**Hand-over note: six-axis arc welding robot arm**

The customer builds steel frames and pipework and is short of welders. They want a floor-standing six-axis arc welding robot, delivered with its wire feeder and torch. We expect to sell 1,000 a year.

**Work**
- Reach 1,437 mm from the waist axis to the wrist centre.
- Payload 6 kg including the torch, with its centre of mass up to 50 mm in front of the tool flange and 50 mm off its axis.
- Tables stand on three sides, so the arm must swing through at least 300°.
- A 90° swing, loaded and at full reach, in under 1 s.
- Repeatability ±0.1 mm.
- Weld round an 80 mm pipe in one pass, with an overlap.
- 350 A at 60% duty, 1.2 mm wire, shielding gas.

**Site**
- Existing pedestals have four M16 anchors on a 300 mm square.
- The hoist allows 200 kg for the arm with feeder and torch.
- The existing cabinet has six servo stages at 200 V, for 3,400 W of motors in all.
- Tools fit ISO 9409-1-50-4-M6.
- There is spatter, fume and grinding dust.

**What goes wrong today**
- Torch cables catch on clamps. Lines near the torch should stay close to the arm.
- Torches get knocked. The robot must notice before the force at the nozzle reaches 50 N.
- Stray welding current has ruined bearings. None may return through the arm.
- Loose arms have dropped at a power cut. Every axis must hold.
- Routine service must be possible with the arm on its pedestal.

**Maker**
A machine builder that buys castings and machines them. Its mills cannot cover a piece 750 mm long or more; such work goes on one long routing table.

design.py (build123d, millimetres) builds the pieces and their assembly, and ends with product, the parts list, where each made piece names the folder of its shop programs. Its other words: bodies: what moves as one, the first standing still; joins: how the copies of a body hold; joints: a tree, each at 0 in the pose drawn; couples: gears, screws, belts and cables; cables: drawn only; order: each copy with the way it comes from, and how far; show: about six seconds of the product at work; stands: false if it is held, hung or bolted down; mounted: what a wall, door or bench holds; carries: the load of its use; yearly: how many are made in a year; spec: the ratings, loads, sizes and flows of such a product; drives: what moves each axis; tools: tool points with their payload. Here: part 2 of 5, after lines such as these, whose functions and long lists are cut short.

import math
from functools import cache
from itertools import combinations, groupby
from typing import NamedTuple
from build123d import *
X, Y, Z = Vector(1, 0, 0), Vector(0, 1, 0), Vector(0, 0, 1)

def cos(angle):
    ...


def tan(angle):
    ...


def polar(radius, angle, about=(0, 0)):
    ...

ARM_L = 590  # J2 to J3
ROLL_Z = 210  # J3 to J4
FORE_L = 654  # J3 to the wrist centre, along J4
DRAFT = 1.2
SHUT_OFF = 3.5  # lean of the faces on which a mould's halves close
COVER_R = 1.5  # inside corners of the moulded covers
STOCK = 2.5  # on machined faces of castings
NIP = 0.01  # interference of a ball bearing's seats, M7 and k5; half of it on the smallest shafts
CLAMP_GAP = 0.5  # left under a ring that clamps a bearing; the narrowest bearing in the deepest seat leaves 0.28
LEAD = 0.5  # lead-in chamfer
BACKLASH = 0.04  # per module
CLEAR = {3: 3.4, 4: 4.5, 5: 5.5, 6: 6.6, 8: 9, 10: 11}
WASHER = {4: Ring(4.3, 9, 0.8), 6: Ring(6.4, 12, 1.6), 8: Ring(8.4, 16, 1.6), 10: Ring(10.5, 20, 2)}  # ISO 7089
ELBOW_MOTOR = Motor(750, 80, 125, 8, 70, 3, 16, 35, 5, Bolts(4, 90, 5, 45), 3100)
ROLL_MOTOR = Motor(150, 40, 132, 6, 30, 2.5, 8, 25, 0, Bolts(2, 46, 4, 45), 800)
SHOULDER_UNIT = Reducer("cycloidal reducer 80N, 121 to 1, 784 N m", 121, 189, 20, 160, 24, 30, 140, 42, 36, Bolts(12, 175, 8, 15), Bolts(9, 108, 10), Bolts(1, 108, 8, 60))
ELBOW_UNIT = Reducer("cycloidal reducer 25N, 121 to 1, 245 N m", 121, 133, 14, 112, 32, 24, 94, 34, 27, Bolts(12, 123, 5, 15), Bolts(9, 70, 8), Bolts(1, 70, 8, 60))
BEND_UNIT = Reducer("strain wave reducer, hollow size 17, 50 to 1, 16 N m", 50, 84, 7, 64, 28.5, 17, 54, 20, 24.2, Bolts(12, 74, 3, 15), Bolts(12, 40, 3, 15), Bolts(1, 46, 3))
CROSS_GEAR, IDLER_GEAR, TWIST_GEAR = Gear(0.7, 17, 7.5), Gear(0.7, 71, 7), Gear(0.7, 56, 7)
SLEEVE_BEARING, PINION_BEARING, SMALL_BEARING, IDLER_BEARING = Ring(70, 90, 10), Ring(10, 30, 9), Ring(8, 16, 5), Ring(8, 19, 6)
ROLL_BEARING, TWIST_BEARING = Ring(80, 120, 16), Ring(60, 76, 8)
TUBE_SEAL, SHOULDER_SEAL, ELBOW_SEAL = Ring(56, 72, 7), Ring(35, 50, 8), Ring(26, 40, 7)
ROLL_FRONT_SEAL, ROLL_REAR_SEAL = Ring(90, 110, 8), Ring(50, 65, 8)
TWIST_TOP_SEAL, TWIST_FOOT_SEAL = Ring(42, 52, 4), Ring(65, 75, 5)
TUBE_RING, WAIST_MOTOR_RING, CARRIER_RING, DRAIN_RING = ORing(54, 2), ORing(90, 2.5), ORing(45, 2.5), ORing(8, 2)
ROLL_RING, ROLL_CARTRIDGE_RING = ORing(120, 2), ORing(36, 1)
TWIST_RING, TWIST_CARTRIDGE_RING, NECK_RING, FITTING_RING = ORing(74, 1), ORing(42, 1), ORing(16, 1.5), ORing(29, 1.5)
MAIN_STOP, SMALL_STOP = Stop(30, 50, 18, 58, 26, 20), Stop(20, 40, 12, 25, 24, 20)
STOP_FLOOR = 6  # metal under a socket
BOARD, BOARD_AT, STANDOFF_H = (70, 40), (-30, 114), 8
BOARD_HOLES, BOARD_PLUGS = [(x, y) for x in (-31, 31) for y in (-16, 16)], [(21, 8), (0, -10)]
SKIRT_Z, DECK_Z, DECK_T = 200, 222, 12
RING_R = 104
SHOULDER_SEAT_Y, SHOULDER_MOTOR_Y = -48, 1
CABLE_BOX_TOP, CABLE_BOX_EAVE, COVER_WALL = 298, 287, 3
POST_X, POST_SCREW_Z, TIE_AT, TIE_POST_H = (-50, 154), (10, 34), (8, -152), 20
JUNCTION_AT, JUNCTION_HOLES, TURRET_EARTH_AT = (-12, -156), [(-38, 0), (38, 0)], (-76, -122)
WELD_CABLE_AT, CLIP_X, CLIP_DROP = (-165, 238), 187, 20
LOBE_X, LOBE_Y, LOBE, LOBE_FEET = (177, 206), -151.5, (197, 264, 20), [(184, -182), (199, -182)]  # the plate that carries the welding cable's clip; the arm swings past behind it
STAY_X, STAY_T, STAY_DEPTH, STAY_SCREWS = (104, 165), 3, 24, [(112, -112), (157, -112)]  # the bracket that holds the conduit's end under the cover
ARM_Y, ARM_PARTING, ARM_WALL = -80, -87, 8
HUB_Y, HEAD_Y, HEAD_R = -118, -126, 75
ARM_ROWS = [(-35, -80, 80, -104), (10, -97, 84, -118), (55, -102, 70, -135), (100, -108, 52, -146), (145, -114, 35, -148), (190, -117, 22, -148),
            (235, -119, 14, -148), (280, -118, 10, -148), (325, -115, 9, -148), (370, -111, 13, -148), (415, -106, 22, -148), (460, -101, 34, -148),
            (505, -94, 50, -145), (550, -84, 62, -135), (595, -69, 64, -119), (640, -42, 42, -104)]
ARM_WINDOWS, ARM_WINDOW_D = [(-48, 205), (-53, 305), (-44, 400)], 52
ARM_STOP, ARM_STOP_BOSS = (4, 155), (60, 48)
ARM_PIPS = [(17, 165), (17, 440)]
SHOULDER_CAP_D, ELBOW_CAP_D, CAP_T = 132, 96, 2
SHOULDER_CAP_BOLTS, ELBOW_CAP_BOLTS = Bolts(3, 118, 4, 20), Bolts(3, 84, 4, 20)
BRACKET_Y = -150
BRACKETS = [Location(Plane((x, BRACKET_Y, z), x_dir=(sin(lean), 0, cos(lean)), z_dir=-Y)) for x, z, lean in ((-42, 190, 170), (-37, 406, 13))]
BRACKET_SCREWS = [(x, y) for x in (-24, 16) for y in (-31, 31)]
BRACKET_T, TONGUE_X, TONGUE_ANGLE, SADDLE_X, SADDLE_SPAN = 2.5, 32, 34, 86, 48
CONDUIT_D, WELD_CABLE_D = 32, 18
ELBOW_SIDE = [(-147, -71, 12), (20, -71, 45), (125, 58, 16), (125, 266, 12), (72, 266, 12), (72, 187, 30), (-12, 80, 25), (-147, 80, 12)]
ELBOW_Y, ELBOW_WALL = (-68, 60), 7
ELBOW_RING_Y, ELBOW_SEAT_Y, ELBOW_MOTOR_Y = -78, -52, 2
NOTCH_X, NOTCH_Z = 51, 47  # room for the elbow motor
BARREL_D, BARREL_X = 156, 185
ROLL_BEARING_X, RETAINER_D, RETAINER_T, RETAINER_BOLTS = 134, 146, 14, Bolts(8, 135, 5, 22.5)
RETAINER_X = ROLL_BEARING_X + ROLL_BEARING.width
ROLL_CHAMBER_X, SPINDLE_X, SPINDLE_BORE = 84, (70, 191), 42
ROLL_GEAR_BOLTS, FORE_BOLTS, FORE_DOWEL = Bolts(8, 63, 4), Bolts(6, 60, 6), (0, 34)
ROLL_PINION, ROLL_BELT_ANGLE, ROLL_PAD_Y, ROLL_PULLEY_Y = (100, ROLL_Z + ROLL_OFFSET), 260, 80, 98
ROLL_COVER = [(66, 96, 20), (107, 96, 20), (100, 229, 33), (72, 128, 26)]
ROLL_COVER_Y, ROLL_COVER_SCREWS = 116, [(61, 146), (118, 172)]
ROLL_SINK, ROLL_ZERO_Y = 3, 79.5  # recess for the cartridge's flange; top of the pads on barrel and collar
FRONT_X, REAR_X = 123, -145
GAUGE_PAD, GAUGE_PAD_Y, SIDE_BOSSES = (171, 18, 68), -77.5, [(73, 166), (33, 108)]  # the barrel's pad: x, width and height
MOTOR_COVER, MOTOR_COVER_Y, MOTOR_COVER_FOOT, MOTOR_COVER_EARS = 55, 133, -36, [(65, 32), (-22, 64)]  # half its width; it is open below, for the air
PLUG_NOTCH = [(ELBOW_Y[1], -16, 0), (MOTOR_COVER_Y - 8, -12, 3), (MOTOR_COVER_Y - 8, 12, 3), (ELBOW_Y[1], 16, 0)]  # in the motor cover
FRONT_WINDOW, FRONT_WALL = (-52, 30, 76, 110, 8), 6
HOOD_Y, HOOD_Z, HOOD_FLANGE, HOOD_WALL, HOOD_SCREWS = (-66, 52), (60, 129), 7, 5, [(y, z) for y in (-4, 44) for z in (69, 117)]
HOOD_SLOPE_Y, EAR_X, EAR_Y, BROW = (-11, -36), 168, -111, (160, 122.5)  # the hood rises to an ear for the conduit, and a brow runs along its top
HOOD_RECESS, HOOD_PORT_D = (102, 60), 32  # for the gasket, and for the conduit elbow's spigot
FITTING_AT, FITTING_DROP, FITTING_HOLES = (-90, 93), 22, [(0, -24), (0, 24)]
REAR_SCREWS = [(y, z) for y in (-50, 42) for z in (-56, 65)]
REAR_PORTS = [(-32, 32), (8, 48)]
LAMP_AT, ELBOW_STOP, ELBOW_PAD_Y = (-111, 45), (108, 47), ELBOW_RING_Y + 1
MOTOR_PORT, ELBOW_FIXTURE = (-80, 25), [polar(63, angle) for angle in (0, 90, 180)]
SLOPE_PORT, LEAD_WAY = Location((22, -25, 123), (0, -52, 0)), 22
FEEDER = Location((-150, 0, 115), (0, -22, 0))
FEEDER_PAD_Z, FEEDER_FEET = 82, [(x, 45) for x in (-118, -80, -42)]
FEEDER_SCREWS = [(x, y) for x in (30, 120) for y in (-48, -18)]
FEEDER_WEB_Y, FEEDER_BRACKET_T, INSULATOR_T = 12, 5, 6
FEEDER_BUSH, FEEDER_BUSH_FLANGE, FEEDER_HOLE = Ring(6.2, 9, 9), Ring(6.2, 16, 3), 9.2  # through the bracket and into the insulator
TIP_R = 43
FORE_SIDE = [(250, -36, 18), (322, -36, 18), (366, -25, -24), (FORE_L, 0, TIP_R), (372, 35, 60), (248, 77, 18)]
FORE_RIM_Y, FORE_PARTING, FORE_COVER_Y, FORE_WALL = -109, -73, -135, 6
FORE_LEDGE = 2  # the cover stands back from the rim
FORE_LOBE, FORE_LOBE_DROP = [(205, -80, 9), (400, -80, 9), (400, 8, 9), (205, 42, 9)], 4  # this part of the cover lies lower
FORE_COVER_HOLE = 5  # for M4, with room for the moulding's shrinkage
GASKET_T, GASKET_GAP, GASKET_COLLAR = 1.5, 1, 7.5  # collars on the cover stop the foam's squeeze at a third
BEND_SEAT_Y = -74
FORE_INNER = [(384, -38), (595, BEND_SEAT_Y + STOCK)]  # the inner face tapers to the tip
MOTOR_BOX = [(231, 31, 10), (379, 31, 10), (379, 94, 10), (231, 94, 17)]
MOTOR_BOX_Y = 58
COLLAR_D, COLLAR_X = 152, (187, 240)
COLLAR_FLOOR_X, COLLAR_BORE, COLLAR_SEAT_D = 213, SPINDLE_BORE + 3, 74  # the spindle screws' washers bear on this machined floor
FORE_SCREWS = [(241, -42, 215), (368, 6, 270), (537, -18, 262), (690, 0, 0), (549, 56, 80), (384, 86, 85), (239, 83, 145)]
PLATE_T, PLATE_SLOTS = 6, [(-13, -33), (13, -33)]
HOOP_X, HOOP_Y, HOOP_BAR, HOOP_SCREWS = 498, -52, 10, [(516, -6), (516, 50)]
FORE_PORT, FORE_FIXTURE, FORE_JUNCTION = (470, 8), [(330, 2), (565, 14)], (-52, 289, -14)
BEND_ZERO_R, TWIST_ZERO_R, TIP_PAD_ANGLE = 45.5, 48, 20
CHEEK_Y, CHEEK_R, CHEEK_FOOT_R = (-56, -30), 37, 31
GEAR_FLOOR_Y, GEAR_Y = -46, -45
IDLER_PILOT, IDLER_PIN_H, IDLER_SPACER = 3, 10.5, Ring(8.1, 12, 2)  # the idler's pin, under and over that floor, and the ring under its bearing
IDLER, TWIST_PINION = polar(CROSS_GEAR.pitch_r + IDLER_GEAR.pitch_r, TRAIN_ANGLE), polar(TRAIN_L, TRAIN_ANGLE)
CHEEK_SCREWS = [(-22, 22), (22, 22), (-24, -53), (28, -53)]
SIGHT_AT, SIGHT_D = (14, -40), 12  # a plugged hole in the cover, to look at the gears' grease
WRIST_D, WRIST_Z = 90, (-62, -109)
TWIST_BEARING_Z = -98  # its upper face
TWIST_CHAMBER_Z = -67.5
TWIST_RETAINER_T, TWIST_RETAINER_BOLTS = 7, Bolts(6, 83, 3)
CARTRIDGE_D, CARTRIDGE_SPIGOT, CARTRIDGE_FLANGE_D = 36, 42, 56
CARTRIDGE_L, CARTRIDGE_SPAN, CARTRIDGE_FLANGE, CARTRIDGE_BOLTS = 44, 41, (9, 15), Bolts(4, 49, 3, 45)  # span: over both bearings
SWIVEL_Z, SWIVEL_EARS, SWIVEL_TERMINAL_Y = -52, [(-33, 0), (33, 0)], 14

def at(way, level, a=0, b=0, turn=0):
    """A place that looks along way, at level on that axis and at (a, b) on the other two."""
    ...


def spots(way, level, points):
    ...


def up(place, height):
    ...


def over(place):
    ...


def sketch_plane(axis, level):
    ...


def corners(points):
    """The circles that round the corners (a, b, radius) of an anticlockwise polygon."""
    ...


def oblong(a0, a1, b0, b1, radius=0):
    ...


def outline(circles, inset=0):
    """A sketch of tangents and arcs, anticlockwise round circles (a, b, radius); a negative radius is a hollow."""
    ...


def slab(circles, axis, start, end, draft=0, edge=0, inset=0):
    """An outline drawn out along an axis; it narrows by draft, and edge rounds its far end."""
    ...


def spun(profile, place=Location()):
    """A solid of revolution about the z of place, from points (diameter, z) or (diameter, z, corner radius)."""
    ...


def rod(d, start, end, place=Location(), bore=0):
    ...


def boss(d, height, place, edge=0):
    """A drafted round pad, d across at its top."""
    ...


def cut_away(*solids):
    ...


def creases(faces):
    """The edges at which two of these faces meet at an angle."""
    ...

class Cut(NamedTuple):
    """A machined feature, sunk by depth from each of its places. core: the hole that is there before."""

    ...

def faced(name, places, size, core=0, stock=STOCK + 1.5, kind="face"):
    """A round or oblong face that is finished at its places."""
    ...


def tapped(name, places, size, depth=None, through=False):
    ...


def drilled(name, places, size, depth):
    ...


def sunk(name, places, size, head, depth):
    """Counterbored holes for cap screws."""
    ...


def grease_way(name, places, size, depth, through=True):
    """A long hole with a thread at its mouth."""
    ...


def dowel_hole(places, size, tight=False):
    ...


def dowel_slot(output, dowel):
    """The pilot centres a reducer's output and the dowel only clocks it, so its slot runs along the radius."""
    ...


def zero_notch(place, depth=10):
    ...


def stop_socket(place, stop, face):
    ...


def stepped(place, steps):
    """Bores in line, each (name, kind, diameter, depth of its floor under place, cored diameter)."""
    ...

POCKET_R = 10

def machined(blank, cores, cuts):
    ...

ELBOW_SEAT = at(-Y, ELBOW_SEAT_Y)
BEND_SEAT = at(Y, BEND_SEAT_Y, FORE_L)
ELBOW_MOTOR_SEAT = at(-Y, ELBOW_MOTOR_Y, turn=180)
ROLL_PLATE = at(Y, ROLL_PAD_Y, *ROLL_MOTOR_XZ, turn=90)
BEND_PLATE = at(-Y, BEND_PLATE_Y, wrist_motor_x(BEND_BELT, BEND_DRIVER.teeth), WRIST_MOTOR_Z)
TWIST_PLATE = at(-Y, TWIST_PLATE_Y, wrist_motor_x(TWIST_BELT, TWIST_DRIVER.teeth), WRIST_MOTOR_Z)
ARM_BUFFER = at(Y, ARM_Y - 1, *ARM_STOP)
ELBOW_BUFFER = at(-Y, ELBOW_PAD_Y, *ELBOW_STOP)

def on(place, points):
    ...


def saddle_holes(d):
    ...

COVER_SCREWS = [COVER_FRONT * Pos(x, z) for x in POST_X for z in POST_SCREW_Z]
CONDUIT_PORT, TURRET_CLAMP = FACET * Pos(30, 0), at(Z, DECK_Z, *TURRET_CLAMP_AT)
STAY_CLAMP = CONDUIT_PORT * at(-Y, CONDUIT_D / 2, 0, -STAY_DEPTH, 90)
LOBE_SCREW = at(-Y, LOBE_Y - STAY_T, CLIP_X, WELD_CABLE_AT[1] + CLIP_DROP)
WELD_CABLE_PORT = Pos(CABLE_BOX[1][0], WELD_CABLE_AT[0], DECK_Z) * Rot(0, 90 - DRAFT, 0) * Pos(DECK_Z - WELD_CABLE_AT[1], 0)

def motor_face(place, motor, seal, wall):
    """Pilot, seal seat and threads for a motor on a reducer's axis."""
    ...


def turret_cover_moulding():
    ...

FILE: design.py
TURRET_COVER_CUTS = [drilled("screws", COVER_SCREWS, CLEAR[4], COVER_WALL + 1), drilled("conduit", [CONDUIT_PORT], CONDUIT_D + 8, COVER_WALL + 2),
                     drilled("welding cable", [WELD_CABLE_PORT], WELD_CABLE_D + 6, COVER_WALL + 1), drilled("stud", [at(Z, CABLE_BOX_TOP, *TIE_AT)], CLEAR[5], COVER_WALL + 1)]


def make_turret_cover():
    return machined(turret_cover_moulding(), [], TURRET_COVER_CUTS)


# ================================================================ upper arm
def arm_section(z, back, front, out, inset=0):
    """Flat inside, widest at the parting, with a broad bevel on each outer edge."""
    inner, deep = ARM_Y - 2, ARM_Y - 2 - out
    lean, soft = deep * tan(2), min(12, deep / 4)
    points = [(back + 0.4 * deep, out, soft), (front - 0.2 * deep, out, soft), (front - lean, out + 0.2 * deep, soft), (front, inner, 5 + inset),
              (back, inner, 5 + inset), (back + lean, out + 0.3 * deep, soft)]
    return Plane.XY.offset(z) * outline(corners(points), inset)


@cache
def arm_blank():
    hub, head = at(-Y, ARM_Y), at(-Y, ARM_Y, 0, ARM_L)
    part, hub_t, head_t = ARM_Y - ARM_PARTING, ARM_Y - HUB_Y, ARM_Y - HEAD_Y
    with BuildPart() as arm:
        loft([arm_section(*row) for row in ARM_ROWS])
        add(spun([(0, 0), (2 * RING_R - 2, 0), (2 * RING_R, part), (2 * RING_R - 2, 19, 7), (164, 22, 8), (153, hub_t + 2), (0, hub_t + 2)], hub))
        add(spun([(0, 0), (2 * HEAD_R - 2, 0), (2 * HEAD_R, part), (2 * HEAD_R - 4, head_t + 1, 18), (0, head_t + 1)], head))
        cut_away(spun([(0, hub_t), (148, hub_t, 6), (172, 80), (0, 80)], hub), spun([(0, head_t), (200, head_t, 14), (250, 80), (0, 80)], head))  # scoops for the conduit
        add([boss(14, 26, up(place, STOCK - 26)) for bracket in BRACKETS for place in on(bracket, BRACKET_SCREWS)])
        add(boss(42, 5, up(ARM_BUFFER, -3)))
        add([boss(13, 24, at(-Y, BRACKET_Y + 25, *pip), 3) for pip in ARM_PIPS])
    return arm.part


@cache
def arm_core():
    """The hollow of the beam, its three windows and the conduit's two mouths."""
    with BuildPart() as core:
        loft([arm_section(*row, ARM_WALL) for row in ARM_ROWS[3:12]])
        cut_away(*[rod(15, 0, -20, place) for bracket in BRACKETS for place in on(bracket, BRACKET_SCREWS)])
        add([boss(ARM_WINDOW_D - 2, 40, at(Y, ARM_Y - 16, *window)) for window in ARM_WINDOWS])
        add([bracket * slab(oblong(-16, 125, -21, 21, 14), Z, -27, 25, DRAFT) for bracket in BRACKETS])
        cut_away(spun([(0, 0), (ARM_STOP_BOSS[0], 0), (ARM_STOP_BOSS[0], -20), (ARM_STOP_BOSS[1], -38), (ARM_STOP_BOSS[1], -100), (0, -100)], ARM_BUFFER))  # the stop's socket runs from wall to wall
    return core.part


def hub_sink(unit):
    return unit.out_bolts.size + 1 + WASHER[unit.out_bolts.size].width


def hub_cuts(name, z, face_y, seat_y, unit, cap_d, cap_bolts):
    """Pilot, dowel and O-ring for the reducer's output inside; outside, under a flush cap, its screws and the grease outlet."""
    floor, size, pilot = at(-Y, face_y + CAP_T, 0, z), unit.out_bolts.size, ARM_Y - seat_y + unit.out_z
    thick = ARM_Y - face_y - CAP_T - pilot
    return [Cut(name + " pilot", "seat", [at(Y, ARM_Y, 0, z)], unit.out_d, pilot),
            Cut(name + " O-ring", "bore", [at(Y, ARM_Y - pilot, 0, z)], CARRIER_RING.outside, CARRIER_RING.gland),
            dowel_slot(up(floor, -thick), unit.dowel),
            Cut(name + " cap recess", "bore", [up(floor, CAP_T)], cap_d + 1, CAP_T),
            drilled(name + " screws", unit.out_bolts.on(floor), CLEAR[size], thick),
            Cut(name + " washers", "bore", unit.out_bolts.on(floor), WASHER[size].outside + 1, hub_sink(unit)),
            *grease_way(name + " grease outlet", [floor], 6, thick),
            tapped(name + " cap screws", cap_bolts.on(floor), 4)]


ARM_CUTS = [
    *hub_cuts("shoulder", 0, HUB_Y, SHOULDER_SEAT_Y, SHOULDER_UNIT, SHOULDER_CAP_D, SHOULDER_CAP_BOLTS),
    *hub_cuts("elbow", ARM_L, HEAD_Y, ELBOW_SEAT_Y, ELBOW_UNIT, ELBOW_CAP_D, ELBOW_CAP_BOLTS),
    *stop_socket(ARM_BUFFER, MAIN_STOP, 46),
    *[zero_notch(place, 8) for place in spots(Y, ARM_Y, [(RING_R, 0), (0, ARM_L + HEAD_R)])],
    faced("flat where the gate was", [at(Y, ARM_Y - 19, 0, -RING_R - 9.2)], (64, 22), kind="pocket", stock=19.5),
    faced("bracket bosses", [place for bracket in BRACKETS for place in on(bracket, BRACKET_SCREWS)], 20, kind="bore"),
    tapped("bracket screws", [place for bracket in BRACKETS for place in on(bracket, BRACKET_SCREWS)], 5),
]
ARM_HOLES = [drilled("fixture holes", [bracket * Pos(BRACKET_SCREWS[0][0], 0) for bracket in BRACKETS], CLEAR[5], ARM_WALL + 4),  # under the brackets
             drilled("fixture holes beside the pilots", [bracket * Pos(105, 0, -26) for bracket in BRACKETS], CLEAR[5], 45)]  # under the conduit


def make_upper_arm():
    return machined(arm_blank(), [arm_core()], ARM_CUTS + ARM_HOLES)


# ================================================================ elbow housing
ROLL_AXIS = at(X, 0, 0, ROLL_Z)
LAMP_SEAT, ELBOW_LEAD_WAY = at(-Y, ELBOW_Y[0] + 1, *LAMP_AT), at(Y, ELBOW_Y[1], *MOTOR_PORT)
BARREL_PLUGS, SIDE_SEATS = spots(-Y, GAUGE_PAD_Y, [(GAUGE_PAD[0], ROLL_Z + z) for z in (-20, 20)]), spots(-Y, ELBOW_Y[0] - 3, SIDE_BOSSES)
ELBOW_GREASE, ROLL_GREASE, ROLL_OUTLET = at(Y, ELBOW_MOTOR_Y, -18, -48), at(Z, 264, 92, 22), at(-Y, ELBOW_Y[0] - 2, 94, 226)
STOP_LUG_Y = ELBOW_PAD_Y + SMALL_STOP.socket + STOP_FLOOR


@cache
def elbow_blank():
    ring = at(-Y, 0)
    with BuildPart() as elbow:
        for y in ELBOW_Y:
            add(slab(corners(ELBOW_SIDE), Y, 0, y, DRAFT, 8))
        add(spun([(0, -4), (2 * HEAD_R + 2, -4), (2 * HEAD_R + 3, 0), (2 * HEAD_R, -ELBOW_RING_Y, 2), (0, -ELBOW_RING_Y)], ring))
        add(spun([(0, 92), (104, 92), (128, 108, 10), (BARREL_D, 112, 12), (BARREL_D, BARREL_X + STOCK), (0, BARREL_X + STOCK)], ROLL_AXIS))
        add(slab(ROLL_COVER, Y, 0, ROLL_PAD_Y + STOCK, DRAFT, inset=-2))
        add(slab(oblong(-133, -27, 66, FEEDER_PAD_Z + STOCK + 1, 4), Y, 0, ELBOW_Y[1] - 2, DRAFT))  # feeder seat
        add(slab(oblong(-133, -27, 66, FEEDER_PAD_Z + STOCK + 1, 4), Y, 0, -6, 20))
        add(spun([(0, 0), (34, 0), (36, ELBOW_PAD_Y - STOP_LUG_Y), (0, ELBOW_PAD_Y - STOP_LUG_Y - 14)], ELBOW_BUFFER))
        add(slab([(*ELBOW_STOP, 18.5), (50, 22, 26)], Y, ELBOW_Y[0] + 9, ELBOW_RING_Y, 3, 2))  # web from the stop to the ring
        add(slab(oblong(146, BARREL_X + STOCK, ROLL_Z - 28, ROLL_Z + 28, 4), Y, 60, ROLL_ZERO_Y, DRAFT, 2))
        x, wide, high = GAUGE_PAD
        add(slab(oblong(x - wide / 2, x + wide / 2, ROLL_Z - high / 2, ROLL_Z + high / 2, 4), Y, -60, GAUGE_PAD_Y - STOCK, DRAFT))
        add([boss(22, 4, up(ROLL_OUTLET, -4), 1.5), *[boss(11, 5, up(place, -5), 1.5) for place in SIDE_SEATS]])
        cut_away(slab(oblong(-NOTCH_X - 2, NOTCH_X + 2, -110, NOTCH_Z + 2, 14), Y, 90, ELBOW_MOTOR_Y + STOCK, DRAFT))
        split(bisect_by=sketch_plane(X, REAR_X), keep=Keep.TOP)  # a core forms the rear face
    return elbow.part


@cache
def elbow_cores():
    """The cable room with its three windows, and the rough bores."""
    with BuildPart() as room:
        add(slab(corners(ELBOW_SIDE), Y, ELBOW_Y[0] + ELBOW_WALL, ELBOW_Y[1] - ELBOW_WALL, inset=ELBOW_WALL + 1))
        cut_away(rod(2 * HEAD_R + 2, -9, 80, at(-Y, 0)), rod(36, 0, ELBOW_PAD_Y - STOP_LUG_Y, ELBOW_BUFFER))
        cut_away(slab(oblong(-NOTCH_X - 8, NOTCH_X + 8, -110, NOTCH_Z + 8, 18), Y, 0, 90))
        cut_away(slab(oblong(0, 140, 150, 280), Y, -80, 80), rod(BARREL_D + 4, 106, 140, ROLL_AXIS))
        cut_away(*[slab(oblong(x - 9, x + 9, y - 9, 70, 8), Z, 62, 90) for x, y in FEEDER_FEET])
        add(slab(oblong(*FRONT_WINDOW), X, 105, FRONT_X + 20))
        add(slab(oblong(-52, 32, -48, 62, 12), X, -130, REAR_X - 20))
        add(ROLL_PLATE * slab(oblong(-24, 32, -23, 23, 4), Z, -35, 25, DRAFT))
    return [room.part,
            spun([(0, 55), (48, 55), (48, 87), (92, 87), (92, 153), (140, 153), (140, 200), (0, 200)], ROLL_AXIS),
            spun([(0, 45), (126, 45), (129, STOCK), (106, STOCK), (106, -31), (0, -31)], ELBOW_SEAT)]


ELBOW_CUTS = [
    *stepped(at(-Y, ELBOW_RING_Y), [("flange room", "bore", ELBOW_UNIT.flange_d + 2, ELBOW_SEAT_Y - ELBOW_RING_Y, 102),
                                    ("case pilot", "seat", ELBOW_UNIT.body_d, ELBOW_SEAT_Y - ELBOW_RING_Y + ELBOW_UNIT.back + 2, 102)]),
    faced("case floor", [up(ELBOW_SEAT, -ELBOW_UNIT.back - 2)], 104, kind="bore"),
    tapped("case screws", ELBOW_UNIT.case_bolts.on(ELBOW_SEAT), 5, 13),
    *stop_socket(ELBOW_BUFFER, SMALL_STOP, 26),
    zero_notch(at(-Y, ELBOW_RING_Y, 0, HEAD_R), 8),
    *grease_way("grease outlet", [ROLL_OUTLET], 6, 30),
    faced("gauge pad", [at(-Y, GAUGE_PAD_Y, GAUGE_PAD[0], ROLL_Z)], (GAUGE_PAD[1] + 4, GAUGE_PAD[2] + 16), kind="pocket", stock=3),
    tapped("threads for the zeroing gauge", BARREL_PLUGS, 6, 14, through=True),
    tapped("threads for hose holders", SIDE_SEATS, 4, 6),
    faced("lamp seat", [LAMP_SEAT], 34, kind="bore"),
    drilled("lamp", [LAMP_SEAT], 22.5, ELBOW_WALL),
    faced("motor face", [at(Y, ELBOW_MOTOR_Y, 0, -18)], (2 * NOTCH_X - 2, 2 * NOTCH_Z + 34), kind="pocket"),
    *motor_face(ELBOW_MOTOR_SEAT, ELBOW_MOTOR, ELBOW_SEAL, 21),
    tapped("grease inlet", [ELBOW_GREASE], 6, 21, through=True),
    faced("belt pad", [at(Y, ROLL_PAD_Y, 89, 170)], (104, 204)),
    *stepped(at(Y, ROLL_PAD_Y, *ROLL_PINION), [("cartridge flange", "bore", CARTRIDGE_FLANGE_D + 1, ROLL_SINK, 0),
                                               ("O-ring", "bore", CARTRIDGE_D + 2 * ROLL_CARTRIDGE_RING.room, ROLL_SINK + ROLL_CARTRIDGE_RING.gland, 0),
                                               ("cartridge seat", "seat", CARTRIDGE_D, ROLL_SINK + CARTRIDGE_L - CARTRIDGE_FLANGE[1] + 1, 0), ("pinion way", "bore", 28, 56, 0)]),
    tapped("cartridge screws", CARTRIDGE_BOLTS.on(at(Y, ROLL_PAD_Y - ROLL_SINK, *ROLL_PINION)), 3, 8),
    tapped("plate and cover screws", on(ROLL_PLATE, PLATE_SLOTS) + spots(Y, ROLL_PAD_Y, ROLL_COVER_SCREWS), 4, 11),
    drilled("motor lead way", [ELBOW_LEAD_WAY], LEAD_WAY, ELBOW_WALL + 1),
    faced("barrel", [up(ROLL_AXIS, BARREL_X)], BARREL_D + 18, 136),
    *stepped(up(ROLL_AXIS, BARREL_X), [("retainer seat", "seat", RETAINER_D, BARREL_X - RETAINER_X + CLAMP_GAP, 88),
                                       ("O-ring", "bore", ROLL_RING.bore + 2 * ROLL_RING.room, BARREL_X - RETAINER_X + ROLL_RING.gland, 88),
                                       ("bearing seat", "seat", ROLL_BEARING.outside, BARREL_X - ROLL_BEARING_X, 88),
                                       ("relief", "bore", 108, BARREL_X - ROLL_BEARING_X + 2, 88), ("gear room", "bore", 98, BARREL_X - ROLL_CHAMBER_X, 44),
                                       ("seal seat", "seat", ROLL_REAR_SEAL.outside, BARREL_X - ROLL_CHAMBER_X + ROLL_REAR_SEAL.width, 44),
                                       ("spindle way", "bore", 55, 133, 44)]),  # right through, and out past the belt pad
    tapped("retainer screws", RETAINER_BOLTS.on(up(ROLL_AXIS, RETAINER_X - CLAMP_GAP)), 5, 13),
    zero_notch(at(X, BARREL_X, ROLL_ZERO_Y, ROLL_Z)),
    faced("hood face", [at(X, FRONT_X, -4, 92)], (160, 76), kind="pocket", stock=10),
    tapped("hood screws", spots(X, FRONT_X, HOOD_SCREWS), 4, 9, through=True),
    faced("feeder seat", [at(Z, FEEDER_PAD_Z, -80, 27)], (116, 78), kind="pocket", stock=5),
    tapped("feeder bracket screws", spots(Z, FEEDER_PAD_Z, FEEDER_FEET), 6, 14),
    faced("nipple seat", [ROLL_GREASE], 12, kind="bore", stock=4),
    tapped("grease inlet", [ROLL_GREASE], 6, 13, through=True),
]
ELBOW_HOLES = [
    drilled("fixture holes", spots(Y, ELBOW_Y[1], ELBOW_FIXTURE), CLEAR[5], ELBOW_Y[1] + 8),
    drilled("fixture holes, from the far side", spots(-Y, ELBOW_RING_Y, ELBOW_FIXTURE), CLEAR[5], -6 - ELBOW_RING_Y),
    tapped("rear plate screws", spots(-X, REAR_X, REAR_SCREWS), 4, 9, through=True),
    tapped("motor cover screws", spots(Y, ELBOW_Y[1], MOTOR_COVER_EARS), 4, 9, through=True),
    drilled("wrist lead way", [up(SLOPE_PORT, 1)], LEAD_WAY, ELBOW_WALL + 4),
]


def make_elbow_housing():
    return machined(elbow_blank(), elbow_cores(), ELBOW_CUTS + ELBOW_HOLES)


HOOD_FACE = at(-X, FRONT_X, sum(FRONT_WINDOW[:2]) / 2, sum(FRONT_WINDOW[2:4]) / 2)
FITTING_SEAT, HOOD_PORT = at(X, EAR_X, *FITTING_AT), at(-Y, HOOD_Y[0], EAR_X - FITTING_DROP, FITTING_AT[1])
HOOD_SEATS, EAR_SEATS = spots(X, FRONT_X + HOOD_FLANGE, HOOD_SCREWS), on(up(FITTING_SEAT, HOOD_WALL), FITTING_HOLES)


@cache
def hood_blank():
    """The closed hood over the elbow's front window."""
    back, face, front, side = FRONT_X - 2, FRONT_X + HOOD_FLANGE + 1.5, EAR_X + HOOD_WALL + 1.5, HOOD_Y[0] - 2
    plan = [(back, side, 0), (EAR_X - 2, side, 1.5), (EAR_X - 2, EAR_Y, 0), (front, EAR_Y, 2), (front, HOOD_SLOPE_Y[1], 5), (face, HOOD_SLOPE_Y[0], 3), (face, HOOD_Y[1] + 1, 0), (back, HOOD_Y[1] + 1, 0)]
    with BuildPart() as hood:
        add(slab(corners(plan), Z, HOOD_Z[0] - 1, HOOD_Z[1] + 1))
        add(slab(corners([(back, BROW[1], 0), (BROW[0], BROW[1] + 2, 2), (BROW[0], HOOD_Z[1] + 1, 0), (back, HOOD_Z[1] + 1, 0)]), Y, HOOD_SLOPE_Y[1], HOOD_Y[1] + 1))
        add(slab(oblong(EAR_Y - 1, HOOD_Y[1], *HOOD_Z, 5), X, back, front, DRAFT), mode=Mode.INTERSECT)
    return hood.part


@cache
def hood_core():
    """The room in which the leads turn from the conduit to the window."""
    face, side = FRONT_X + HOOD_FLANGE + 1, FRONT_WINDOW[0] - 3
    plan = [(face, side, 3), (EAR_X, side, 3), (EAR_X, HOOD_SLOPE_Y[1] - 3, 4), (face, HOOD_SLOPE_Y[0] - 6, 3)]
    with BuildPart() as room:
        add(slab(corners(plan), Z, HOOD_Z[0] + HOOD_WALL + 1, HOOD_Z[1] - HOOD_WALL - 1))
        add(slab(oblong(side, HOOD_SLOPE_Y[0] - 9, FRONT_WINDOW[2] - 1, FRONT_WINDOW[3] + 1, 8), X, FRONT_X - 25, face + 4))
    return room.part


HOOD_CUTS = [
    faced("flange", [HOOD_FACE], (150, 96), stock=2.5),
    Cut("gasket recess", "pocket", [HOOD_FACE], HOOD_RECESS, GASKET_GAP),
    faced("edge where the gate was", [at(-X, FRONT_X + HOOD_FLANGE + 2, HOOD_Y[1] + 10.5, FITTING_AT[1])], (22, 90), kind="pocket", stock=10),
    drilled("screws", spots(-X, FRONT_X, HOOD_SCREWS), CLEAR[4], HOOD_FLANGE + 2),
    faced("side, and back of the ear", [at(-Y, HOOD_Y[0], EAR_X - 30, FITTING_AT[1])], (60, 100), kind="pocket", stock=HOOD_Y[0] - EAR_Y + 1),
    Cut("port", "seat", [HOOD_PORT], HOOD_PORT_D, 12),
    faced("screw seats", HOOD_SEATS + EAR_SEATS, 10, stock=2, kind="counterbore"),
    drilled("ear screws", EAR_SEATS, CLEAR[4], HOOD_WALL),
]


def make_elbow_hood():
    return machined(hood_blank(), [hood_core()], HOOD_CUTS)


def make_hood_gasket():
    """Self-adhesive closed-cell foam, at its free thickness."""
    with BuildPart() as gasket:
        with BuildSketch():
            with Locations((HOOD_FACE.position.Y, HOOD_FACE.position.Z)):
                RectangleRounded(HOOD_RECESS[0] - 1, HOOD_RECESS[1] - 1, POCKET_R)
            add(outline(oblong(*FRONT_WINDOW), -3), mode=Mode.SUBTRACT)
            with Locations(*HOOD_SCREWS[:2]):
                Circle(CLEAR[4] / 2, mode=Mode.SUBTRACT)
        extrude(amount=GASKET_T)
    return gasket.part


def roll_cover_outside():
    with BuildPart() as solid:
        add(slab(ROLL_COVER, Y, ROLL_PAD_Y, ROLL_COVER_Y, 1.5, 8))
        cut_away(*[spun([(0, 0), (CLEAR[4], 0), (CLEAR[4] + 0.1, COVER_WALL), (9, COVER_WALL), (10.5, 40), (0, 40)], place) for place in spots(Y, ROLL_PAD_Y, ROLL_COVER_SCREWS)])
    return solid.part


def roll_cover_inside():
    with BuildPart() as room:
        add(slab(ROLL_COVER, Y, ROLL_PAD_Y, ROLL_COVER_Y - 2.5, 1.5, 5.5, inset=2.5))
        cut_away(*[spun([(0, 0), (12.5, 0), (14, 40), (0, 40)], place) for place in spots(Y, ROLL_PAD_Y, ROLL_COVER_SCREWS)])
    return room.part


def make_roll_cover():
    return machined(roll_cover_outside(), [roll_cover_inside()], [])


def motor_cover_outside():
    half, face = MOTOR_COVER, ELBOW_Y[1]
    with BuildPart() as solid:
        add(slab(oblong(-half, half, -2 * half, half, 17), Y, face, MOTOR_COVER_Y, DRAFT, 14))
        split(bisect_by=Plane(Pos(0, face, MOTOR_COVER_FOOT) * Rot(SHUT_OFF, 0, 0)))
        add([slab([(x, z, 6), (0.75 * x, 0.75 * z, 8)], Y, face, face + COVER_WALL, 2) for x, z in MOTOR_COVER_EARS])
        cut_away(*[spun([(0, 0), (CLEAR[4], 0), (CLEAR[4] + 0.1, COVER_WALL), (0, COVER_WALL)], place) for place in spots(Y, face, MOTOR_COVER_EARS)])
    return solid.part


def motor_cover_inside(wall=2.5):
    """The room for the elbow motor, and a notch for its plugs."""
    half, face = MOTOR_COVER, ELBOW_Y[1]
    with BuildPart() as room:
        add(slab(oblong(-half, half, -2 * half, half, 17), Y, face, MOTOR_COVER_Y - wall, DRAFT, 14 - wall, wall))
        add(slab(corners(PLUG_NOTCH), X, -half - 1, 0))
    return room.part


def make_motor_cover():
    return machined(motor_cover_outside(), [motor_cover_inside()], [])

# ================================================================ forearm
def inner_face(x, z):
    """A place on the forearm's inner face."""
    (x0, y0), (x1, y1) = FORE_INNER
    slope = math.degrees(math.atan2(y1 - y0, x1 - x0)) * (x > x0)
    return Location((x, y0 + (x - x0) * tan(slope), z), (0, 0, slope)) * at(Y, 0)


FORE_AXIS, FORE_LEAD_WAY, FORE_PLUGS = at(X, 0), inner_face(*FORE_PORT), [inner_face(*hole) for hole in FORE_FIXTURE]
FORE_JUNCTION_SEAT = at(-Y, *FORE_JUNCTION)
TIP_PAD = Location((FORE_L, 0, 0), (0, -TIP_PAD_ANGLE, 0))
TIP_PAD_SCREWS = [TIP_PAD * at(X, TIP_R + 4, -93, z) for z in (-5, 5)]


def beyond_inner_face(wall=0):
    (x0, y0), (x1, y1) = FORE_INNER
    return slab(corners([(200, y0 - wall, 0), (x0, y0 - wall, 60), (x1, y1 - wall, 60), (720, y1 - wall, 0), (720, 0, 0), (200, 0, 0)]), Z, -80, 120)


@cache
def forearm_blank():
    back, front = COLLAR_X
    with BuildPart() as forearm:
        add(slab(FORE_SIDE, Y, FORE_PARTING, FORE_RIM_Y - STOCK, DRAFT, inset=-1))
        add(slab(FORE_SIDE, Y, FORE_PARTING, -30, DRAFT, inset=-1))
        gusset = corners([(300, -52, 5), (335, -52, 30), (500, -26, 5), (500, 10, 5), (300, 10, 5)])
        add([slab(gusset, Y, FORE_PARTING, y, DRAFT) for y in (-30, FORE_PARTING - 3)])
        cut_away(beyond_inner_face())
        add(slab(corners(MOTOR_BOX), Y, FORE_PARTING, MOTOR_BOX_Y, DRAFT, 6))
        add(spun([(0, back), (COLLAR_D, back), (COLLAR_D, 200), (COLLAR_D - 4, 202), (COLLAR_D - 4, 224, 6), (134, 226), (134, front, 10), (0, front)], FORE_AXIS))
        add(slab(oblong(back, 200, -10, 10, 2), Y, 70, ROLL_ZERO_Y))
        add(slab(oblong(256, 306, 85, MOTOR_BOX[2][1] + 1.5, 3), Y, FORE_PARTING, 30, DRAFT))  # raised pad on the motor box
        add(TIP_PAD * slab(oblong(TIP_R - 6, TIP_R + 4.4, -11, 11, 2), Y, FORE_PARTING, -102, DRAFT))
        add([boss(18, 20, at(Y, HOOP_Y + STOCK - 20, *screw)) for screw in HOOP_SCREWS])
    return forearm.part


@cache
def forearm_cores():
    """The belt tray with the motor room, and the hollows of the collar."""
    rim, floor = FORE_RIM_Y - STOCK, COLLAR_FLOOR_X + 2
    with BuildPart() as tray:
        add(slab(FORE_SIDE, Y, rim, -30, inset=FORE_WALL))
        cut_away(beyond_inner_face(FORE_WALL))
        add(slab(oblong(240, 371, 40, 86, 4), Y, -60, MOTOR_BOX_Y - FORE_WALL))
        cut_away(rod(2 * TIP_R + 2, -28, 10, BEND_SEAT))
        cut_away(*[slab([(x, z, 6.5), (*polar(10, way, (x, z)), 9)], Y, rim, -20) for x, z, way in FORE_SCREWS])
        cut_away(*[plate * slab([(*slot, 6.5) for slot in PLATE_SLOTS], Z, STOCK, -70) for plate in (BEND_PLATE, TWIST_PLATE)])  # these take the motors' heat
        cut_away(*[rod(12, 0, -12, place) for place in on(FORE_JUNCTION_SEAT, JUNCTION_HOLES)])
        cut_away(*[slab(oblong(x - 2.5, x + 2.5, z, 100), Y, -100, -20) for x, z in ((440, 20), (516, -60))])  # cross ribs under the belts; the leads pass the first
        cut_away(*[rod(14, 0, -20, place) for place in spots(Y, HOOP_Y, HOOP_SCREWS)])
    return [tray.part,
            spun([(0, 170), (COLLAR_BORE - 4, 170), (COLLAR_BORE - 4, floor), (76, floor), (76, 228), (62, COLLAR_X[1] + 1), (0, COLLAR_X[1] + 1)], FORE_AXIS),
            spun([(104, 170), (136, 170), (136, 216, 6), (104, 216, 6)], FORE_AXIS),
            *[rod(14, COLLAR_FLOOR_X + 10, COLLAR_X[1] + 1, place) for place in FORE_BOLTS.on(FORE_AXIS)]]


FOREARM_CUTS = [
    faced("rim", [at(-Y, FORE_RIM_Y, 464, 20)], (484, 164)),
    tapped("cover screws", spots(-Y, FORE_RIM_Y, FORE_SCREWS), 4),
    faced("plate seats", [place for plate in (BEND_PLATE, TWIST_PLATE) for place in on(plate, [*PLATE_SLOTS, (0, PLATE_SLOTS[0][1])])], 20, kind="bore"),
    tapped("plate screws", on(BEND_PLATE, PLATE_SLOTS) + on(TWIST_PLATE, PLATE_SLOTS), 4, 11),
    faced("flat where the gate was", [at(-Y, FORE_PARTING + 3, FORE_L + TIP_R + 10, -16)], (22, 44), kind="pocket", stock=40),
    Cut("pulley room", "bore", [at(-Y, FORE_RIM_Y, FORE_L)], BEND_UNIT.body_d - 4, 6),
    faced("tip", [BEND_SEAT], 2 * TIP_R + 14, kind="bore"),
    Cut("reducer seat", "seat", [BEND_SEAT], BEND_UNIT.body_d, BEND_UNIT.back + 2),
    tapped("reducer screws", BEND_UNIT.case_bolts.on(BEND_SEAT), 3, 10.5),
    zero_notch(at(Y, BEND_SEAT_Y, FORE_L, BEND_ZERO_R), 14),
    faced("hoop bosses", spots(Y, HOOP_Y, HOOP_SCREWS), 20, kind="bore"),
    tapped("hoop screws", spots(Y, HOOP_Y, HOOP_SCREWS), 4),
    Cut("spindle pilot", "seat", [at(-X, COLLAR_X[0])], ROLL_FRONT_SEAL.bore, SPINDLE_X[1] - COLLAR_X[0], 38),
    Cut("cable way", "bore", [at(-X, SPINDLE_X[1])], COLLAR_BORE, COLLAR_FLOOR_X - SPINDLE_X[1] + 3, 38),
    Cut("washer seat", "back face", [at(-X, COLLAR_FLOOR_X)], COLLAR_SEAT_D, 4, COLLAR_BORE),
    drilled("spindle screws", FORE_BOLTS.on(at(-X, SPINDLE_X[1])), CLEAR[6], COLLAR_FLOOR_X - SPINDLE_X[1]),
    dowel_hole([at(-X, SPINDLE_X[1], *FORE_DOWEL)], 6),
    zero_notch(at(-X, COLLAR_X[0], ROLL_ZERO_Y)),
]
FOREARM_HOLES = [drilled("fixture holes", spots(Y, FORE_INNER[0][1], FORE_FIXTURE), CLEAR[5], 40), drilled("lead way", [FORE_LEAD_WAY], LEAD_WAY, FORE_WALL + 1),
                 tapped("threads for a hose holder", TIP_PAD_SCREWS, 4, 6), tapped("plug block screws", on(FORE_JUNCTION_SEAT, JUNCTION_HOLES), 4, 8)]


def make_forearm():
    return machined(forearm_blank(), forearm_cores(), FOREARM_CUTS + FOREARM_HOLES)


def notched_lid(drop, edge, inset):
    """The forearm cover up to drop under its face, with the notches for its screws."""
    foot, face = FORE_RIM_Y - GASKET_GAP, FORE_COVER_Y + inset
    with BuildPart() as lid:
        add(slab(FORE_SIDE, Y, foot, face + drop, 2, edge - inset, FORE_LEDGE + inset))
        cut_away(*[slab([(x, z, 6.5), (*polar(16, way, (x, z)), 10)], Y, face - 1, foot - COVER_WALL + 1.2 * inset, 2, 0 if inset else COVER_R, -inset) for x, z, way in FORE_SCREWS])
        if inset:
            fillet(creases(lid.faces().sort_by(Axis.Y)[:-1]), COVER_R)
    return lid.part


@cache
def forearm_cover_body(inset=0):
    """The cover's outside, or with inset the room in it."""
    foot, face, hole = FORE_RIM_Y - GASKET_GAP, FORE_COVER_Y + inset, FORE_COVER_HOLE
    with BuildPart() as body:
        add(notched_lid(0, 8, inset))
        if inset:
            cut_away(slab(corners(FORE_LOBE), Y, face - 1, face + 2 * FORE_LOBE_DROP, 30, inset=-inset / 2) - notched_lid(FORE_LOBE_DROP, 6, inset))
        else:
            cut_away(slab(corners(FORE_LOBE), Y, face - 1, face + FORE_LOBE_DROP, 30))
        cut_away(slab(corners([(412, 17, 3), (629, -20, 3), (633, 6, 3), (417, 43, 3)]), Y, face - 0.5, face + 1, 30, inset=-inset / 2))  # sunk name panel
        if not inset:
            add([boss(GASKET_COLLAR, GASKET_GAP, place) for place in spots(Y, foot, FORE_SCREWS)])
            cut_away(*[spun([(0, -GASKET_GAP), (hole + 0.1, -GASKET_GAP), (hole, 0), (hole + 0.2, 4), (0, 4)], place) for place in spots(-Y, foot, FORE_SCREWS)])
    return body.part


def make_forearm_cover():
    return machined(forearm_cover_body(), [forearm_cover_body(COVER_WALL)], [])


GASKET_HOLE = GASKET_COLLAR + 0.5


def make_forearm_gasket():
    """Closed-cell foam, at its free thickness."""
    with BuildPart() as gasket:
        with BuildSketch():
            add(outline(FORE_SIDE, 1))
            with BuildSketch(mode=Mode.SUBTRACT):
                add(outline(FORE_SIDE, FORE_WALL))
                add([outline([(x, z, 6.5), (*polar(10, way, (x, z)), 9)]) for x, z, way in FORE_SCREWS], mode=Mode.SUBTRACT)
            with Locations(*[screw[:2] for screw in FORE_SCREWS]):
                Circle(GASKET_HOLE / 2, mode=Mode.SUBTRACT)
        extrude(amount=GASKET_T)
    return gasket.part


@cache
def hoop_blank():
    """A loop of round bar, on which the torch cable's sleeve slides."""
    back = HOOP_Y + 3.5
    eye = corners([(back, -28, 12), (41, -28, 42), (41, 72, 42), (back, 72, 12)])
    foot = oblong(HOOP_Y - STOCK, HOOP_Y + 9.5, HOOP_SCREWS[0][1] - 8, HOOP_SCREWS[1][1] + 8, 2)
    with BuildPart() as hoop:
        with BuildSketch(Plane.XY):
            with Locations((HOOP_X, back)):
                Circle(HOOP_BAR / 2)
        sweep(path=(sketch_plane(X, HOOP_X) * outline(eye)).wire())
        add([slab(foot, X, HOOP_X, end, DRAFT) for end in (HOOP_X - 6, HOOP_SCREWS[0][0] + 8)])
    return hoop.part


HOOP_CUTS = [faced("screw seats", [at(X, HOOP_X + 10, HOOP_Y + 18, 22)], (22, 96), kind="pocket", stock=17),
             faced("foot", [at(-Y, HOOP_Y, HOOP_X + 10, 22)], (50, 110), stock=3), drilled("screws", spots(-Y, HOOP_Y, HOOP_SCREWS), CLEAR[4], 9)]


def make_cable_hoop():
    return machined(hoop_blank(), [], HOOP_CUTS)


# ================================================================ wrist body
CHEEK = [(*TWIST_PINION, CHEEK_FOOT_R), (0, 0, CHEEK_R)]
TWIST_GREASE = spots(Y, WRIST_D / 2 + 2, [(0, -79), (0, -91)])  # inlet, and a plug that drains the drum
CHEEK_PLUGS = [at(way, x, -42, -46) for way, x in ((-X, -41), (X, 39))]  # outlets, beyond the spur gears
WRIST_FOOT_Z, IDLER_SEAT = WRIST_Z[1] + CLAMP_GAP, at(Y, GEAR_FLOOR_Y, *IDLER)


@cache
def wrist_blank():
    top, foot = WRIST_Z
    with BuildPart() as wrist:
        add(slab(CHEEK, Y, CHEEK_Y[1] + 2, CHEEK_Y[0] - 2, DRAFT, 3))
        add(spun([(0, top), (WRIST_D - 6, top, 3), (WRIST_D - 6, top - 11), (WRIST_D, top - 14), (WRIST_D, foot - 2), (0, foot - 2)]))
        with Locations(*TWIST_RETAINER_BOLTS.spots()):  # ribs over the retainer's screws
            add(spun([(0, foot - 2), (11, foot - 2), (11, top - 16, 4), (0, top - 16)]))
        add([boss(14, 10, up(place, -8.5)) for place in TWIST_GREASE])
        add([boss(16, 14, up(place, -14), 2) for place in CHEEK_PLUGS])
        add(slab([(-24, -50, 4), (30, -50, 4), (0, 0, WRIST_D / 2 - 3.5)], Z, top - 15, top - 1, edge=2))  # blends the cheek into the drum
        add(slab(oblong(30, TWIST_ZERO_R, -19, 19, 4), Z, foot - 2, top - 20, edge=2))  # raised band
        add(slab(oblong(-8, 8, 36, WRIST_D / 2 + 1, 2), Z, top - 16, top - 1, edge=1.5))  # lug over the grease ports
        add(slab(oblong(30, BEND_ZERO_R, -7, 7, 2), Y, CHEEK_Y[0] - 2, CHEEK_Y[0] + 13))
    return wrist.part


def wrist_core():
    return spun([(0, -55), (39, -55), (39, TWIST_CHAMBER_Z - 2), (67, TWIST_CHAMBER_Z - 2), (67, -115), (0, -115)])


WRIST_CUTS = [
    faced("cheek", [at(-Y, CHEEK_Y[0], 0, -35)], (100, 160), stock=2.5),
    Cut("output pilot", "seat", [at(-Y, CHEEK_Y[0])], BEND_UNIT.out_d, 2),
    dowel_hole([over(place) for place in BEND_UNIT.dowel.on(at(Y, BEND_SEAT_Y + BEND_UNIT.out_z))], BEND_UNIT.dowel.size),
    zero_notch(at(-Y, CHEEK_Y[0], BEND_ZERO_R)),
    *stepped(at(-Y, CHEEK_Y[0], *TWIST_PINION), [("O-ring", "bore", CARTRIDGE_SPIGOT + 2 * TWIST_CARTRIDGE_RING.room, TWIST_CARTRIDGE_RING.gland, 0),
                                                 ("cartridge seat", "seat", CARTRIDGE_SPIGOT, 18.7, 0), ("pinion way", "bore", 24, 24, 0)]),
    tapped("cartridge screws", CARTRIDGE_BOLTS.on(at(-Y, CHEEK_Y[0], *TWIST_PINION)), 3, 7),
    faced("cover face", [at(Y, CHEEK_Y[1], 0, WRIST_Z[0] + 56.2)], (104, 112), kind="pocket", stock=2.5),
    Cut("gear room", "bore", [at(Y, CHEEK_Y[1])], 50, CHEEK_Y[1] - GEAR_FLOOR_Y),
    Cut("idler room", "bore", [at(Y, CHEEK_Y[1], *IDLER)], IDLER_GEAR.tip_d + 1, CHEEK_Y[1] - GEAR_FLOOR_Y),
    Cut("idler pilot", "counterbore", [IDLER_SEAT], IDLER_BEARING.bore - 0.4, IDLER_PILOT),
    Cut("idler pilot", "seat", [IDLER_SEAT], IDLER_BEARING.bore, IDLER_PILOT, IDLER_BEARING.bore - 0.4),
    tapped("idler screw", [up(IDLER_SEAT, -IDLER_PILOT)], 4, GEAR_FLOOR_Y - CHEEK_Y[0] - IDLER_PILOT, through=True),
    drilled("shaft way", [at(Y, GEAR_FLOOR_Y)], 13, 9),
    Cut("bearing seat", "counterbore", [at(Y, GEAR_FLOOR_Y)], SMALL_BEARING.outside - 0.4, SMALL_BEARING.width + 1),
    Cut("bearing seat", "seat", [at(Y, GEAR_FLOOR_Y)], SMALL_BEARING.outside - NIP, SMALL_BEARING.width + 1, SMALL_BEARING.outside - 0.4),
    *sunk("output screws", BEND_UNIT.out_bolts.on(at(Y, GEAR_FLOOR_Y)), 3, 3.2, 9),
    faced("nipple seats", TWIST_GREASE, 16, kind="bore", stock=2),
    tapped("grease ways", TWIST_GREASE, 6, 14, through=True),
    faced("retainer face", [at(-Z, WRIST_FOOT_Z)], WRIST_D + 16, 62, stock=2.2 + CLAMP_GAP),
    *stepped(at(-Z, WRIST_FOOT_Z), [("bearing seat", "seat", TWIST_BEARING.outside, TWIST_BEARING_Z - WRIST_FOOT_Z, 62), ("gear room", "bore", 72, TWIST_CHAMBER_Z - WRIST_FOOT_Z, 36),
                                    ("seal seat", "seat", TWIST_TOP_SEAL.outside, TWIST_CHAMBER_Z - WRIST_FOOT_Z + TWIST_TOP_SEAL.width, 36), ("flange way", "bore", 45, 47, 36)]),
    tapped("retainer screws", TWIST_RETAINER_BOLTS.on(at(-Z, WRIST_FOOT_Z)), 3, 10.5),
    zero_notch(at(-Z, WRIST_FOOT_Z, TWIST_ZERO_R)),
    tapped("cover screws", spots(-Y, CHEEK_Y[0], CHEEK_SCREWS), 3, 29, through=True),
]
WRIST_HOLES = [*grease_way("grease outlets", CHEEK_PLUGS, 6, 24), tapped("swivel screws", spots(Z, WRIST_Z[0], SWIVEL_EARS), 3, 6, through=True)]


def make_wrist_body():
    return machined(wrist_blank(), [wrist_core()], WRIST_CUTS + WRIST_HOLES)


# ================================================================ sheet metal
K_FACTOR = 0.38  # every bend has an inner radius of one thickness


class Bend(NamedTuple):
    """What lies right of the line from start to end folds up by angle; after: the bend that carries this one."""

    start: tuple
    end: tuple
    angle: float
    after: int | None = None


class Sheet(NamedTuple):
    """A flat blank: its outline, its holes as (spot, diameter), its windows as outlines, and its bends."""

    thickness: float
    rim: list
    holes: list
    windows: tuple = ()
    bends: tuple = ()


def allowance(angle, thickness):
    return math.radians(abs(angle)) * thickness * (1 + K_FACTOR)


def setback(thickness):
    """From the line of a square bend to the outer face of its flange."""
    return 2 * thickness - allowance(90, thickness) / 2


def bend_zone(sheet, bend):
    """The place where a bend begins (x along it, -y into it), and its axis."""
    along = (Vector(bend.end) - Vector(bend.start)).normalized()
    place = Location(Plane(Vector(bend.start), x_dir=along, z_dir=Z)) * Pos(0, allowance(bend.angle, sheet.thickness) / 2)
    return place, Axis(place.position + Z * sheet.thickness * (2 if bend.angle > 0 else -1), along * -bend.angle)


def flap(sheet, index):
    """Takes a point of the flat that lies beyond this bend to its folded place."""
    if index is None:
        return Location()
    bend = sheet.bends[index]
    place, axis = bend_zone(sheet, bend)
    turn = Location(axis.position, axis.direction, abs(bend.angle))
    return flap(sheet, bend.after) * turn * Pos(place.y_axis.direction * allowance(bend.angle, sheet.thickness) - axis.position)


def flat_blank(sheet):
    with BuildSketch() as flat:
        add(outline(sheet.rim))
        for spot, d in sheet.holes:
            with Locations(spot):
                Circle(d / 2, mode=Mode.SUBTRACT)
        for window in sheet.windows:
            add(outline(window), mode=Mode.SUBTRACT)
    return flat.sketch


def folded(sheet):
    t = sheet.thickness
    zones = [(*bend_zone(sheet, bend), math.dist(bend.start, bend.end), allowance(bend.angle, t)) for bend in sheet.bends]
    with BuildSketch() as panels:
        add(flat_blank(sheet))
        for place, _, length, wide in zones:
            add(place * outline(oblong(-0.5, length + 0.5, -wide, 0)), mode=Mode.SUBTRACT)
    with BuildPart() as piece:
        for panel in panels.faces():
            beyond = [k for k, (place, _, length, wide) in enumerate(zones) if panel.is_inside((place * Pos(length / 2, -wide - 0.5)).position)]
            where = flap(sheet, beyond[0] if beyond else None)
            extrude(where * panel, t, dir=where.z_axis.direction)
        for bend, (place, axis, length, _) in zip(sheet.bends, zones):
            where = flap(sheet, bend.after)
            revolve(where * place * (Plane.XZ * outline(oblong(0, length, 0, t))), axis.located(where), abs(bend.angle))
    return piece.part


def holes_for(size, points):
    return [(point, CLEAR[size]) for point in points]


def feeder_sheet(t=FEEDER_BRACKET_T):
    """The feeder bracket: a Z with a level foot, a web and a tilted shelf."""
    line, foot = -INSULATOR_T - setback(t), FEEDER_PAD_Z + setback(t)

    def shelf(x, out):
        point = (FEEDER * Pos(x, 0, line + out)).position
        return point.X, point.Z

    shelf_holes = [shelf(x, FEEDER_WEB_Y - y - setback(t)) for x, y in FEEDER_SCREWS]
    foot_holes = [(x, foot - (y - FEEDER_WEB_Y + t - setback(t))) for x, y in FEEDER_FEET]
    rim = [(-130, foot - 45, 5), (-30, foot - 45, 5), (-30, 130, 10), (*shelf(136, -12), 4), (*shelf(136, 68), 5), (*shelf(14, 68), 5), (*shelf(14, -12), 4), (-130, foot + 8, 4)]
    return Sheet(t, corners(rim), [(spot, FEEDER_HOLE) for spot in shelf_holes] + holes_for(6, foot_holes), bends=[Bend((-130, foot), (-30, foot), -90), Bend(shelf(136, 0), shelf(14, 0), 90)])


STAY_Y = STAY_CLAMP.position.Y + STAY_T


def deck_angle(span, back_y, feet, web, holes, t=STAY_T):
    """An angle that stands on the turret's deck: its foot, with holes at feet, and a web in front of back_y."""
    line, (left, right), behind = DECK_Z + setback(t), span, feet[0][1] > back_y
    foot_holes = [(x, line + setback(t) - abs(y - back_y) - t * behind) for x, y in feet]
    toe = foot_holes[0][1] - 3
    return Sheet(t, [(left + 4, toe, 4), (right - 4, toe, 4), *web], holes + holes_for(5, foot_holes), bends=[Bend((left, line), (right, line), -90 if behind else 90)])


STAY_HOLES = sorted((place.position.X, place.position.Z) for place in on(STAY_CLAMP, saddle_holes(CONDUIT_D)))
CONDUIT_STAY = deck_angle(STAY_X, STAY_Y, STAY_SCREWS, [(STAY_X[1] - 8, STAY_HOLES[1][1], 8), (STAY_X[0] + 10, STAY_HOLES[0][1], 10)], holes_for(4, STAY_HOLES))
CLIP_PLATE = deck_angle(LOBE_X, LOBE_Y, LOBE_FEET, [(LOBE_X[1] + 10, DECK_Z + 12, -10), LOBE], holes_for(5, [(CLIP_X, LOBE_SCREW.position.Z)]))
FEEDER_BRACKET = feeder_sheet()
SHOULDER_CAP = Sheet(CAP_T, [(0, 0, SHOULDER_CAP_D / 2)], holes_for(4, SHOULDER_CAP_BOLTS.spots()))
ELBOW_CAP = Sheet(CAP_T, [(0, 0, ELBOW_CAP_D / 2)], holes_for(4, ELBOW_CAP_BOLTS.spots()))
REAR_PLATE = Sheet(2, oblong(-60, 52, -63, 72, 6), holes_for(4, REAR_SCREWS) + [(port, 16.5) for port in REAR_PORTS])
WRIST_COVER = Sheet(2, [(-24, -57.5, 4), (28, -57.5, 4), (0, 0, CHEEK_R - 0.5)], holes_for(3, CHEEK_SCREWS) + [(SIGHT_AT, SIGHT_D)])
MOTOR_PLATE = Sheet(PLATE_T, oblong(-22, 22, -40, 21.5, 3), [((0, 0), ROLL_MOTOR.pilot + 0.2)], [[(x - 2, y, CLEAR[4] / 2), (x + 2, y, CLEAR[4] / 2)] for x, y in PLATE_SLOTS])
MOTOR_PLATE_CUTS = [tapped("motor screws", ROLL_MOTOR.bolts.on(at(Z, PLATE_T)), 4, PLATE_T, through=True)]
CONDUIT_BRACKET = Sheet(BRACKET_T, corners([(-32, -38, 6), (24, -38, 3), (24, -30, 2), (SADDLE_X + 9, -30, 5), (SADDLE_X + 9, 30, 5), (24, 30, 2), (24, 38, 3), (-32, 38, 6)]),
                        holes_for(5, BRACKET_SCREWS) + holes_for(4, [(SADDLE_X, y) for _, y in saddle_holes(CONDUIT_D)]), bends=[Bend((TONGUE_X, -30), (TONGUE_X, 30), TONGUE_ANGLE)])


def make_feeder_bracket():
    return folded(FEEDER_BRACKET)


def make_conduit_stay():
    return folded(CONDUIT_STAY)


def make_clip_plate():
    return folded(CLIP_PLATE)


def make_shoulder_cap():
    return folded(SHOULDER_CAP)


def make_elbow_cap():
    return folded(ELBOW_CAP)


def make_rear_plate():
    return folded(REAR_PLATE)


def make_wrist_cover():
    return folded(WRIST_COVER)


def make_motor_plate():
    return machined(folded(MOTOR_PLATE), [], MOTOR_PLATE_CUTS)


def make_conduit_bracket():
    return folded(CONDUIT_BRACKET)


INSULATOR = (0, 142, -60, 0)
INSULATOR_CUTS = [drilled("screws", spots(Z, INSULATOR_T, FEEDER_SCREWS), FEEDER_HOLE, INSULATOR_T)]


def make_feeder_insulator():
    return machined(slab(oblong(*INSULATOR), Z, 0, INSULATOR_T), [], INSULATOR_CUTS)


BOARD_T = 1.6


def make_battery_board():
    with BuildPart() as board:
        with BuildSketch():
            Rectangle(*BOARD)
            with Locations(*BOARD_HOLES):
                Circle(1.6, mode=Mode.SUBTRACT)
        extrude(amount=BOARD_T)
    return board.part


# ================================================================ turned pieces
class Turned(NamedTuple):
    """Steps along z from start, each (diameter, z of its end), or (diameter, z, end diameter) for a taper."""

    start: float
    outside: list
    inside: tuple = ()
    edge: float = LEAD
    groove: tuple = ()  # for an O-ring: floor diameter, z of its middle, width, inside
    thread: tuple = ()  # diameter, pitch, from, to, male


def contour(piece, side):
    """The points (diameter, z) of the outside (side 1) or the bore (side -1), with every edge chamfered."""
    steps, points, z = piece.outside if side > 0 else piece.inside, [], piece.start
    ends = [step[2] if len(step) > 2 else step[0] for step in steps]
    for k, (step, d_end) in enumerate(zip(steps, ends)):
        d, z_end, c = step[0], step[1], piece.edge
        rises = k == 0 or side * (d - ends[k - 1]) > 2 * c
        falls = k == len(steps) - 1 or side * (d_end - steps[k + 1][0]) > 2 * c
        points += [(d - 2 * side * c, z), (d, z + c)] if rises else [(d, z)] * (d != ends[k - 1])
        points += [(d_end, z_end - c), (d_end - 2 * side * c, z_end)] if falls else [(d_end, z_end)]
        z = z_end
    return points or [(0, piece.start), (0, piece.outside[-1][1])]


def tooth_outline(gear):
    """Involute teeth of 20 degrees, with one on the x axis."""
    base, root, tip = gear.pitch_r * cos(20), gear.pitch_r - 1.25 * gear.module, gear.tip_d / 2

    def involute(radius):
        angle = math.acos(base / radius)
        return math.degrees(math.tan(angle) - angle)

    half = 90 / gear.teeth - math.degrees(BACKLASH * gear.module / 2 / gear.pitch_r) + involute(gear.pitch_r)
    low = max(base, root)
    flank = [(radius, half - involute(radius)) for radius in (low, (low + tip) / 2, tip)]
    step = 360 / gear.teeth
    with BuildLine() as tooth:
        for side in (-1, 1):
            ThreePointArc(*[polar(radius, side * angle) for radius, angle in flank])
            if low > root:
                Line(polar(root, side * flank[0][1]), polar(low, side * flank[0][1]))
        CenterArc((0, 0), tip, -flank[2][1], 2 * flank[2][1])
        CenterArc((0, 0), root, flank[0][1], step - 2 * flank[0][1])
    return Face(Wire([edge.rotate(Axis.Z, k * step) for k in range(gear.teeth) for edge in tooth.edges()]))


KEY_RISE = {3: 1.4, 5: 2.3, 6: 2.8}  # keyway depth in the hub, DIN 6885


def keyway(shaft, key, start, end):
    return slab(oblong(0, shaft / 2 + KEY_RISE[key], -key / 2, key / 2), Z, start, end)
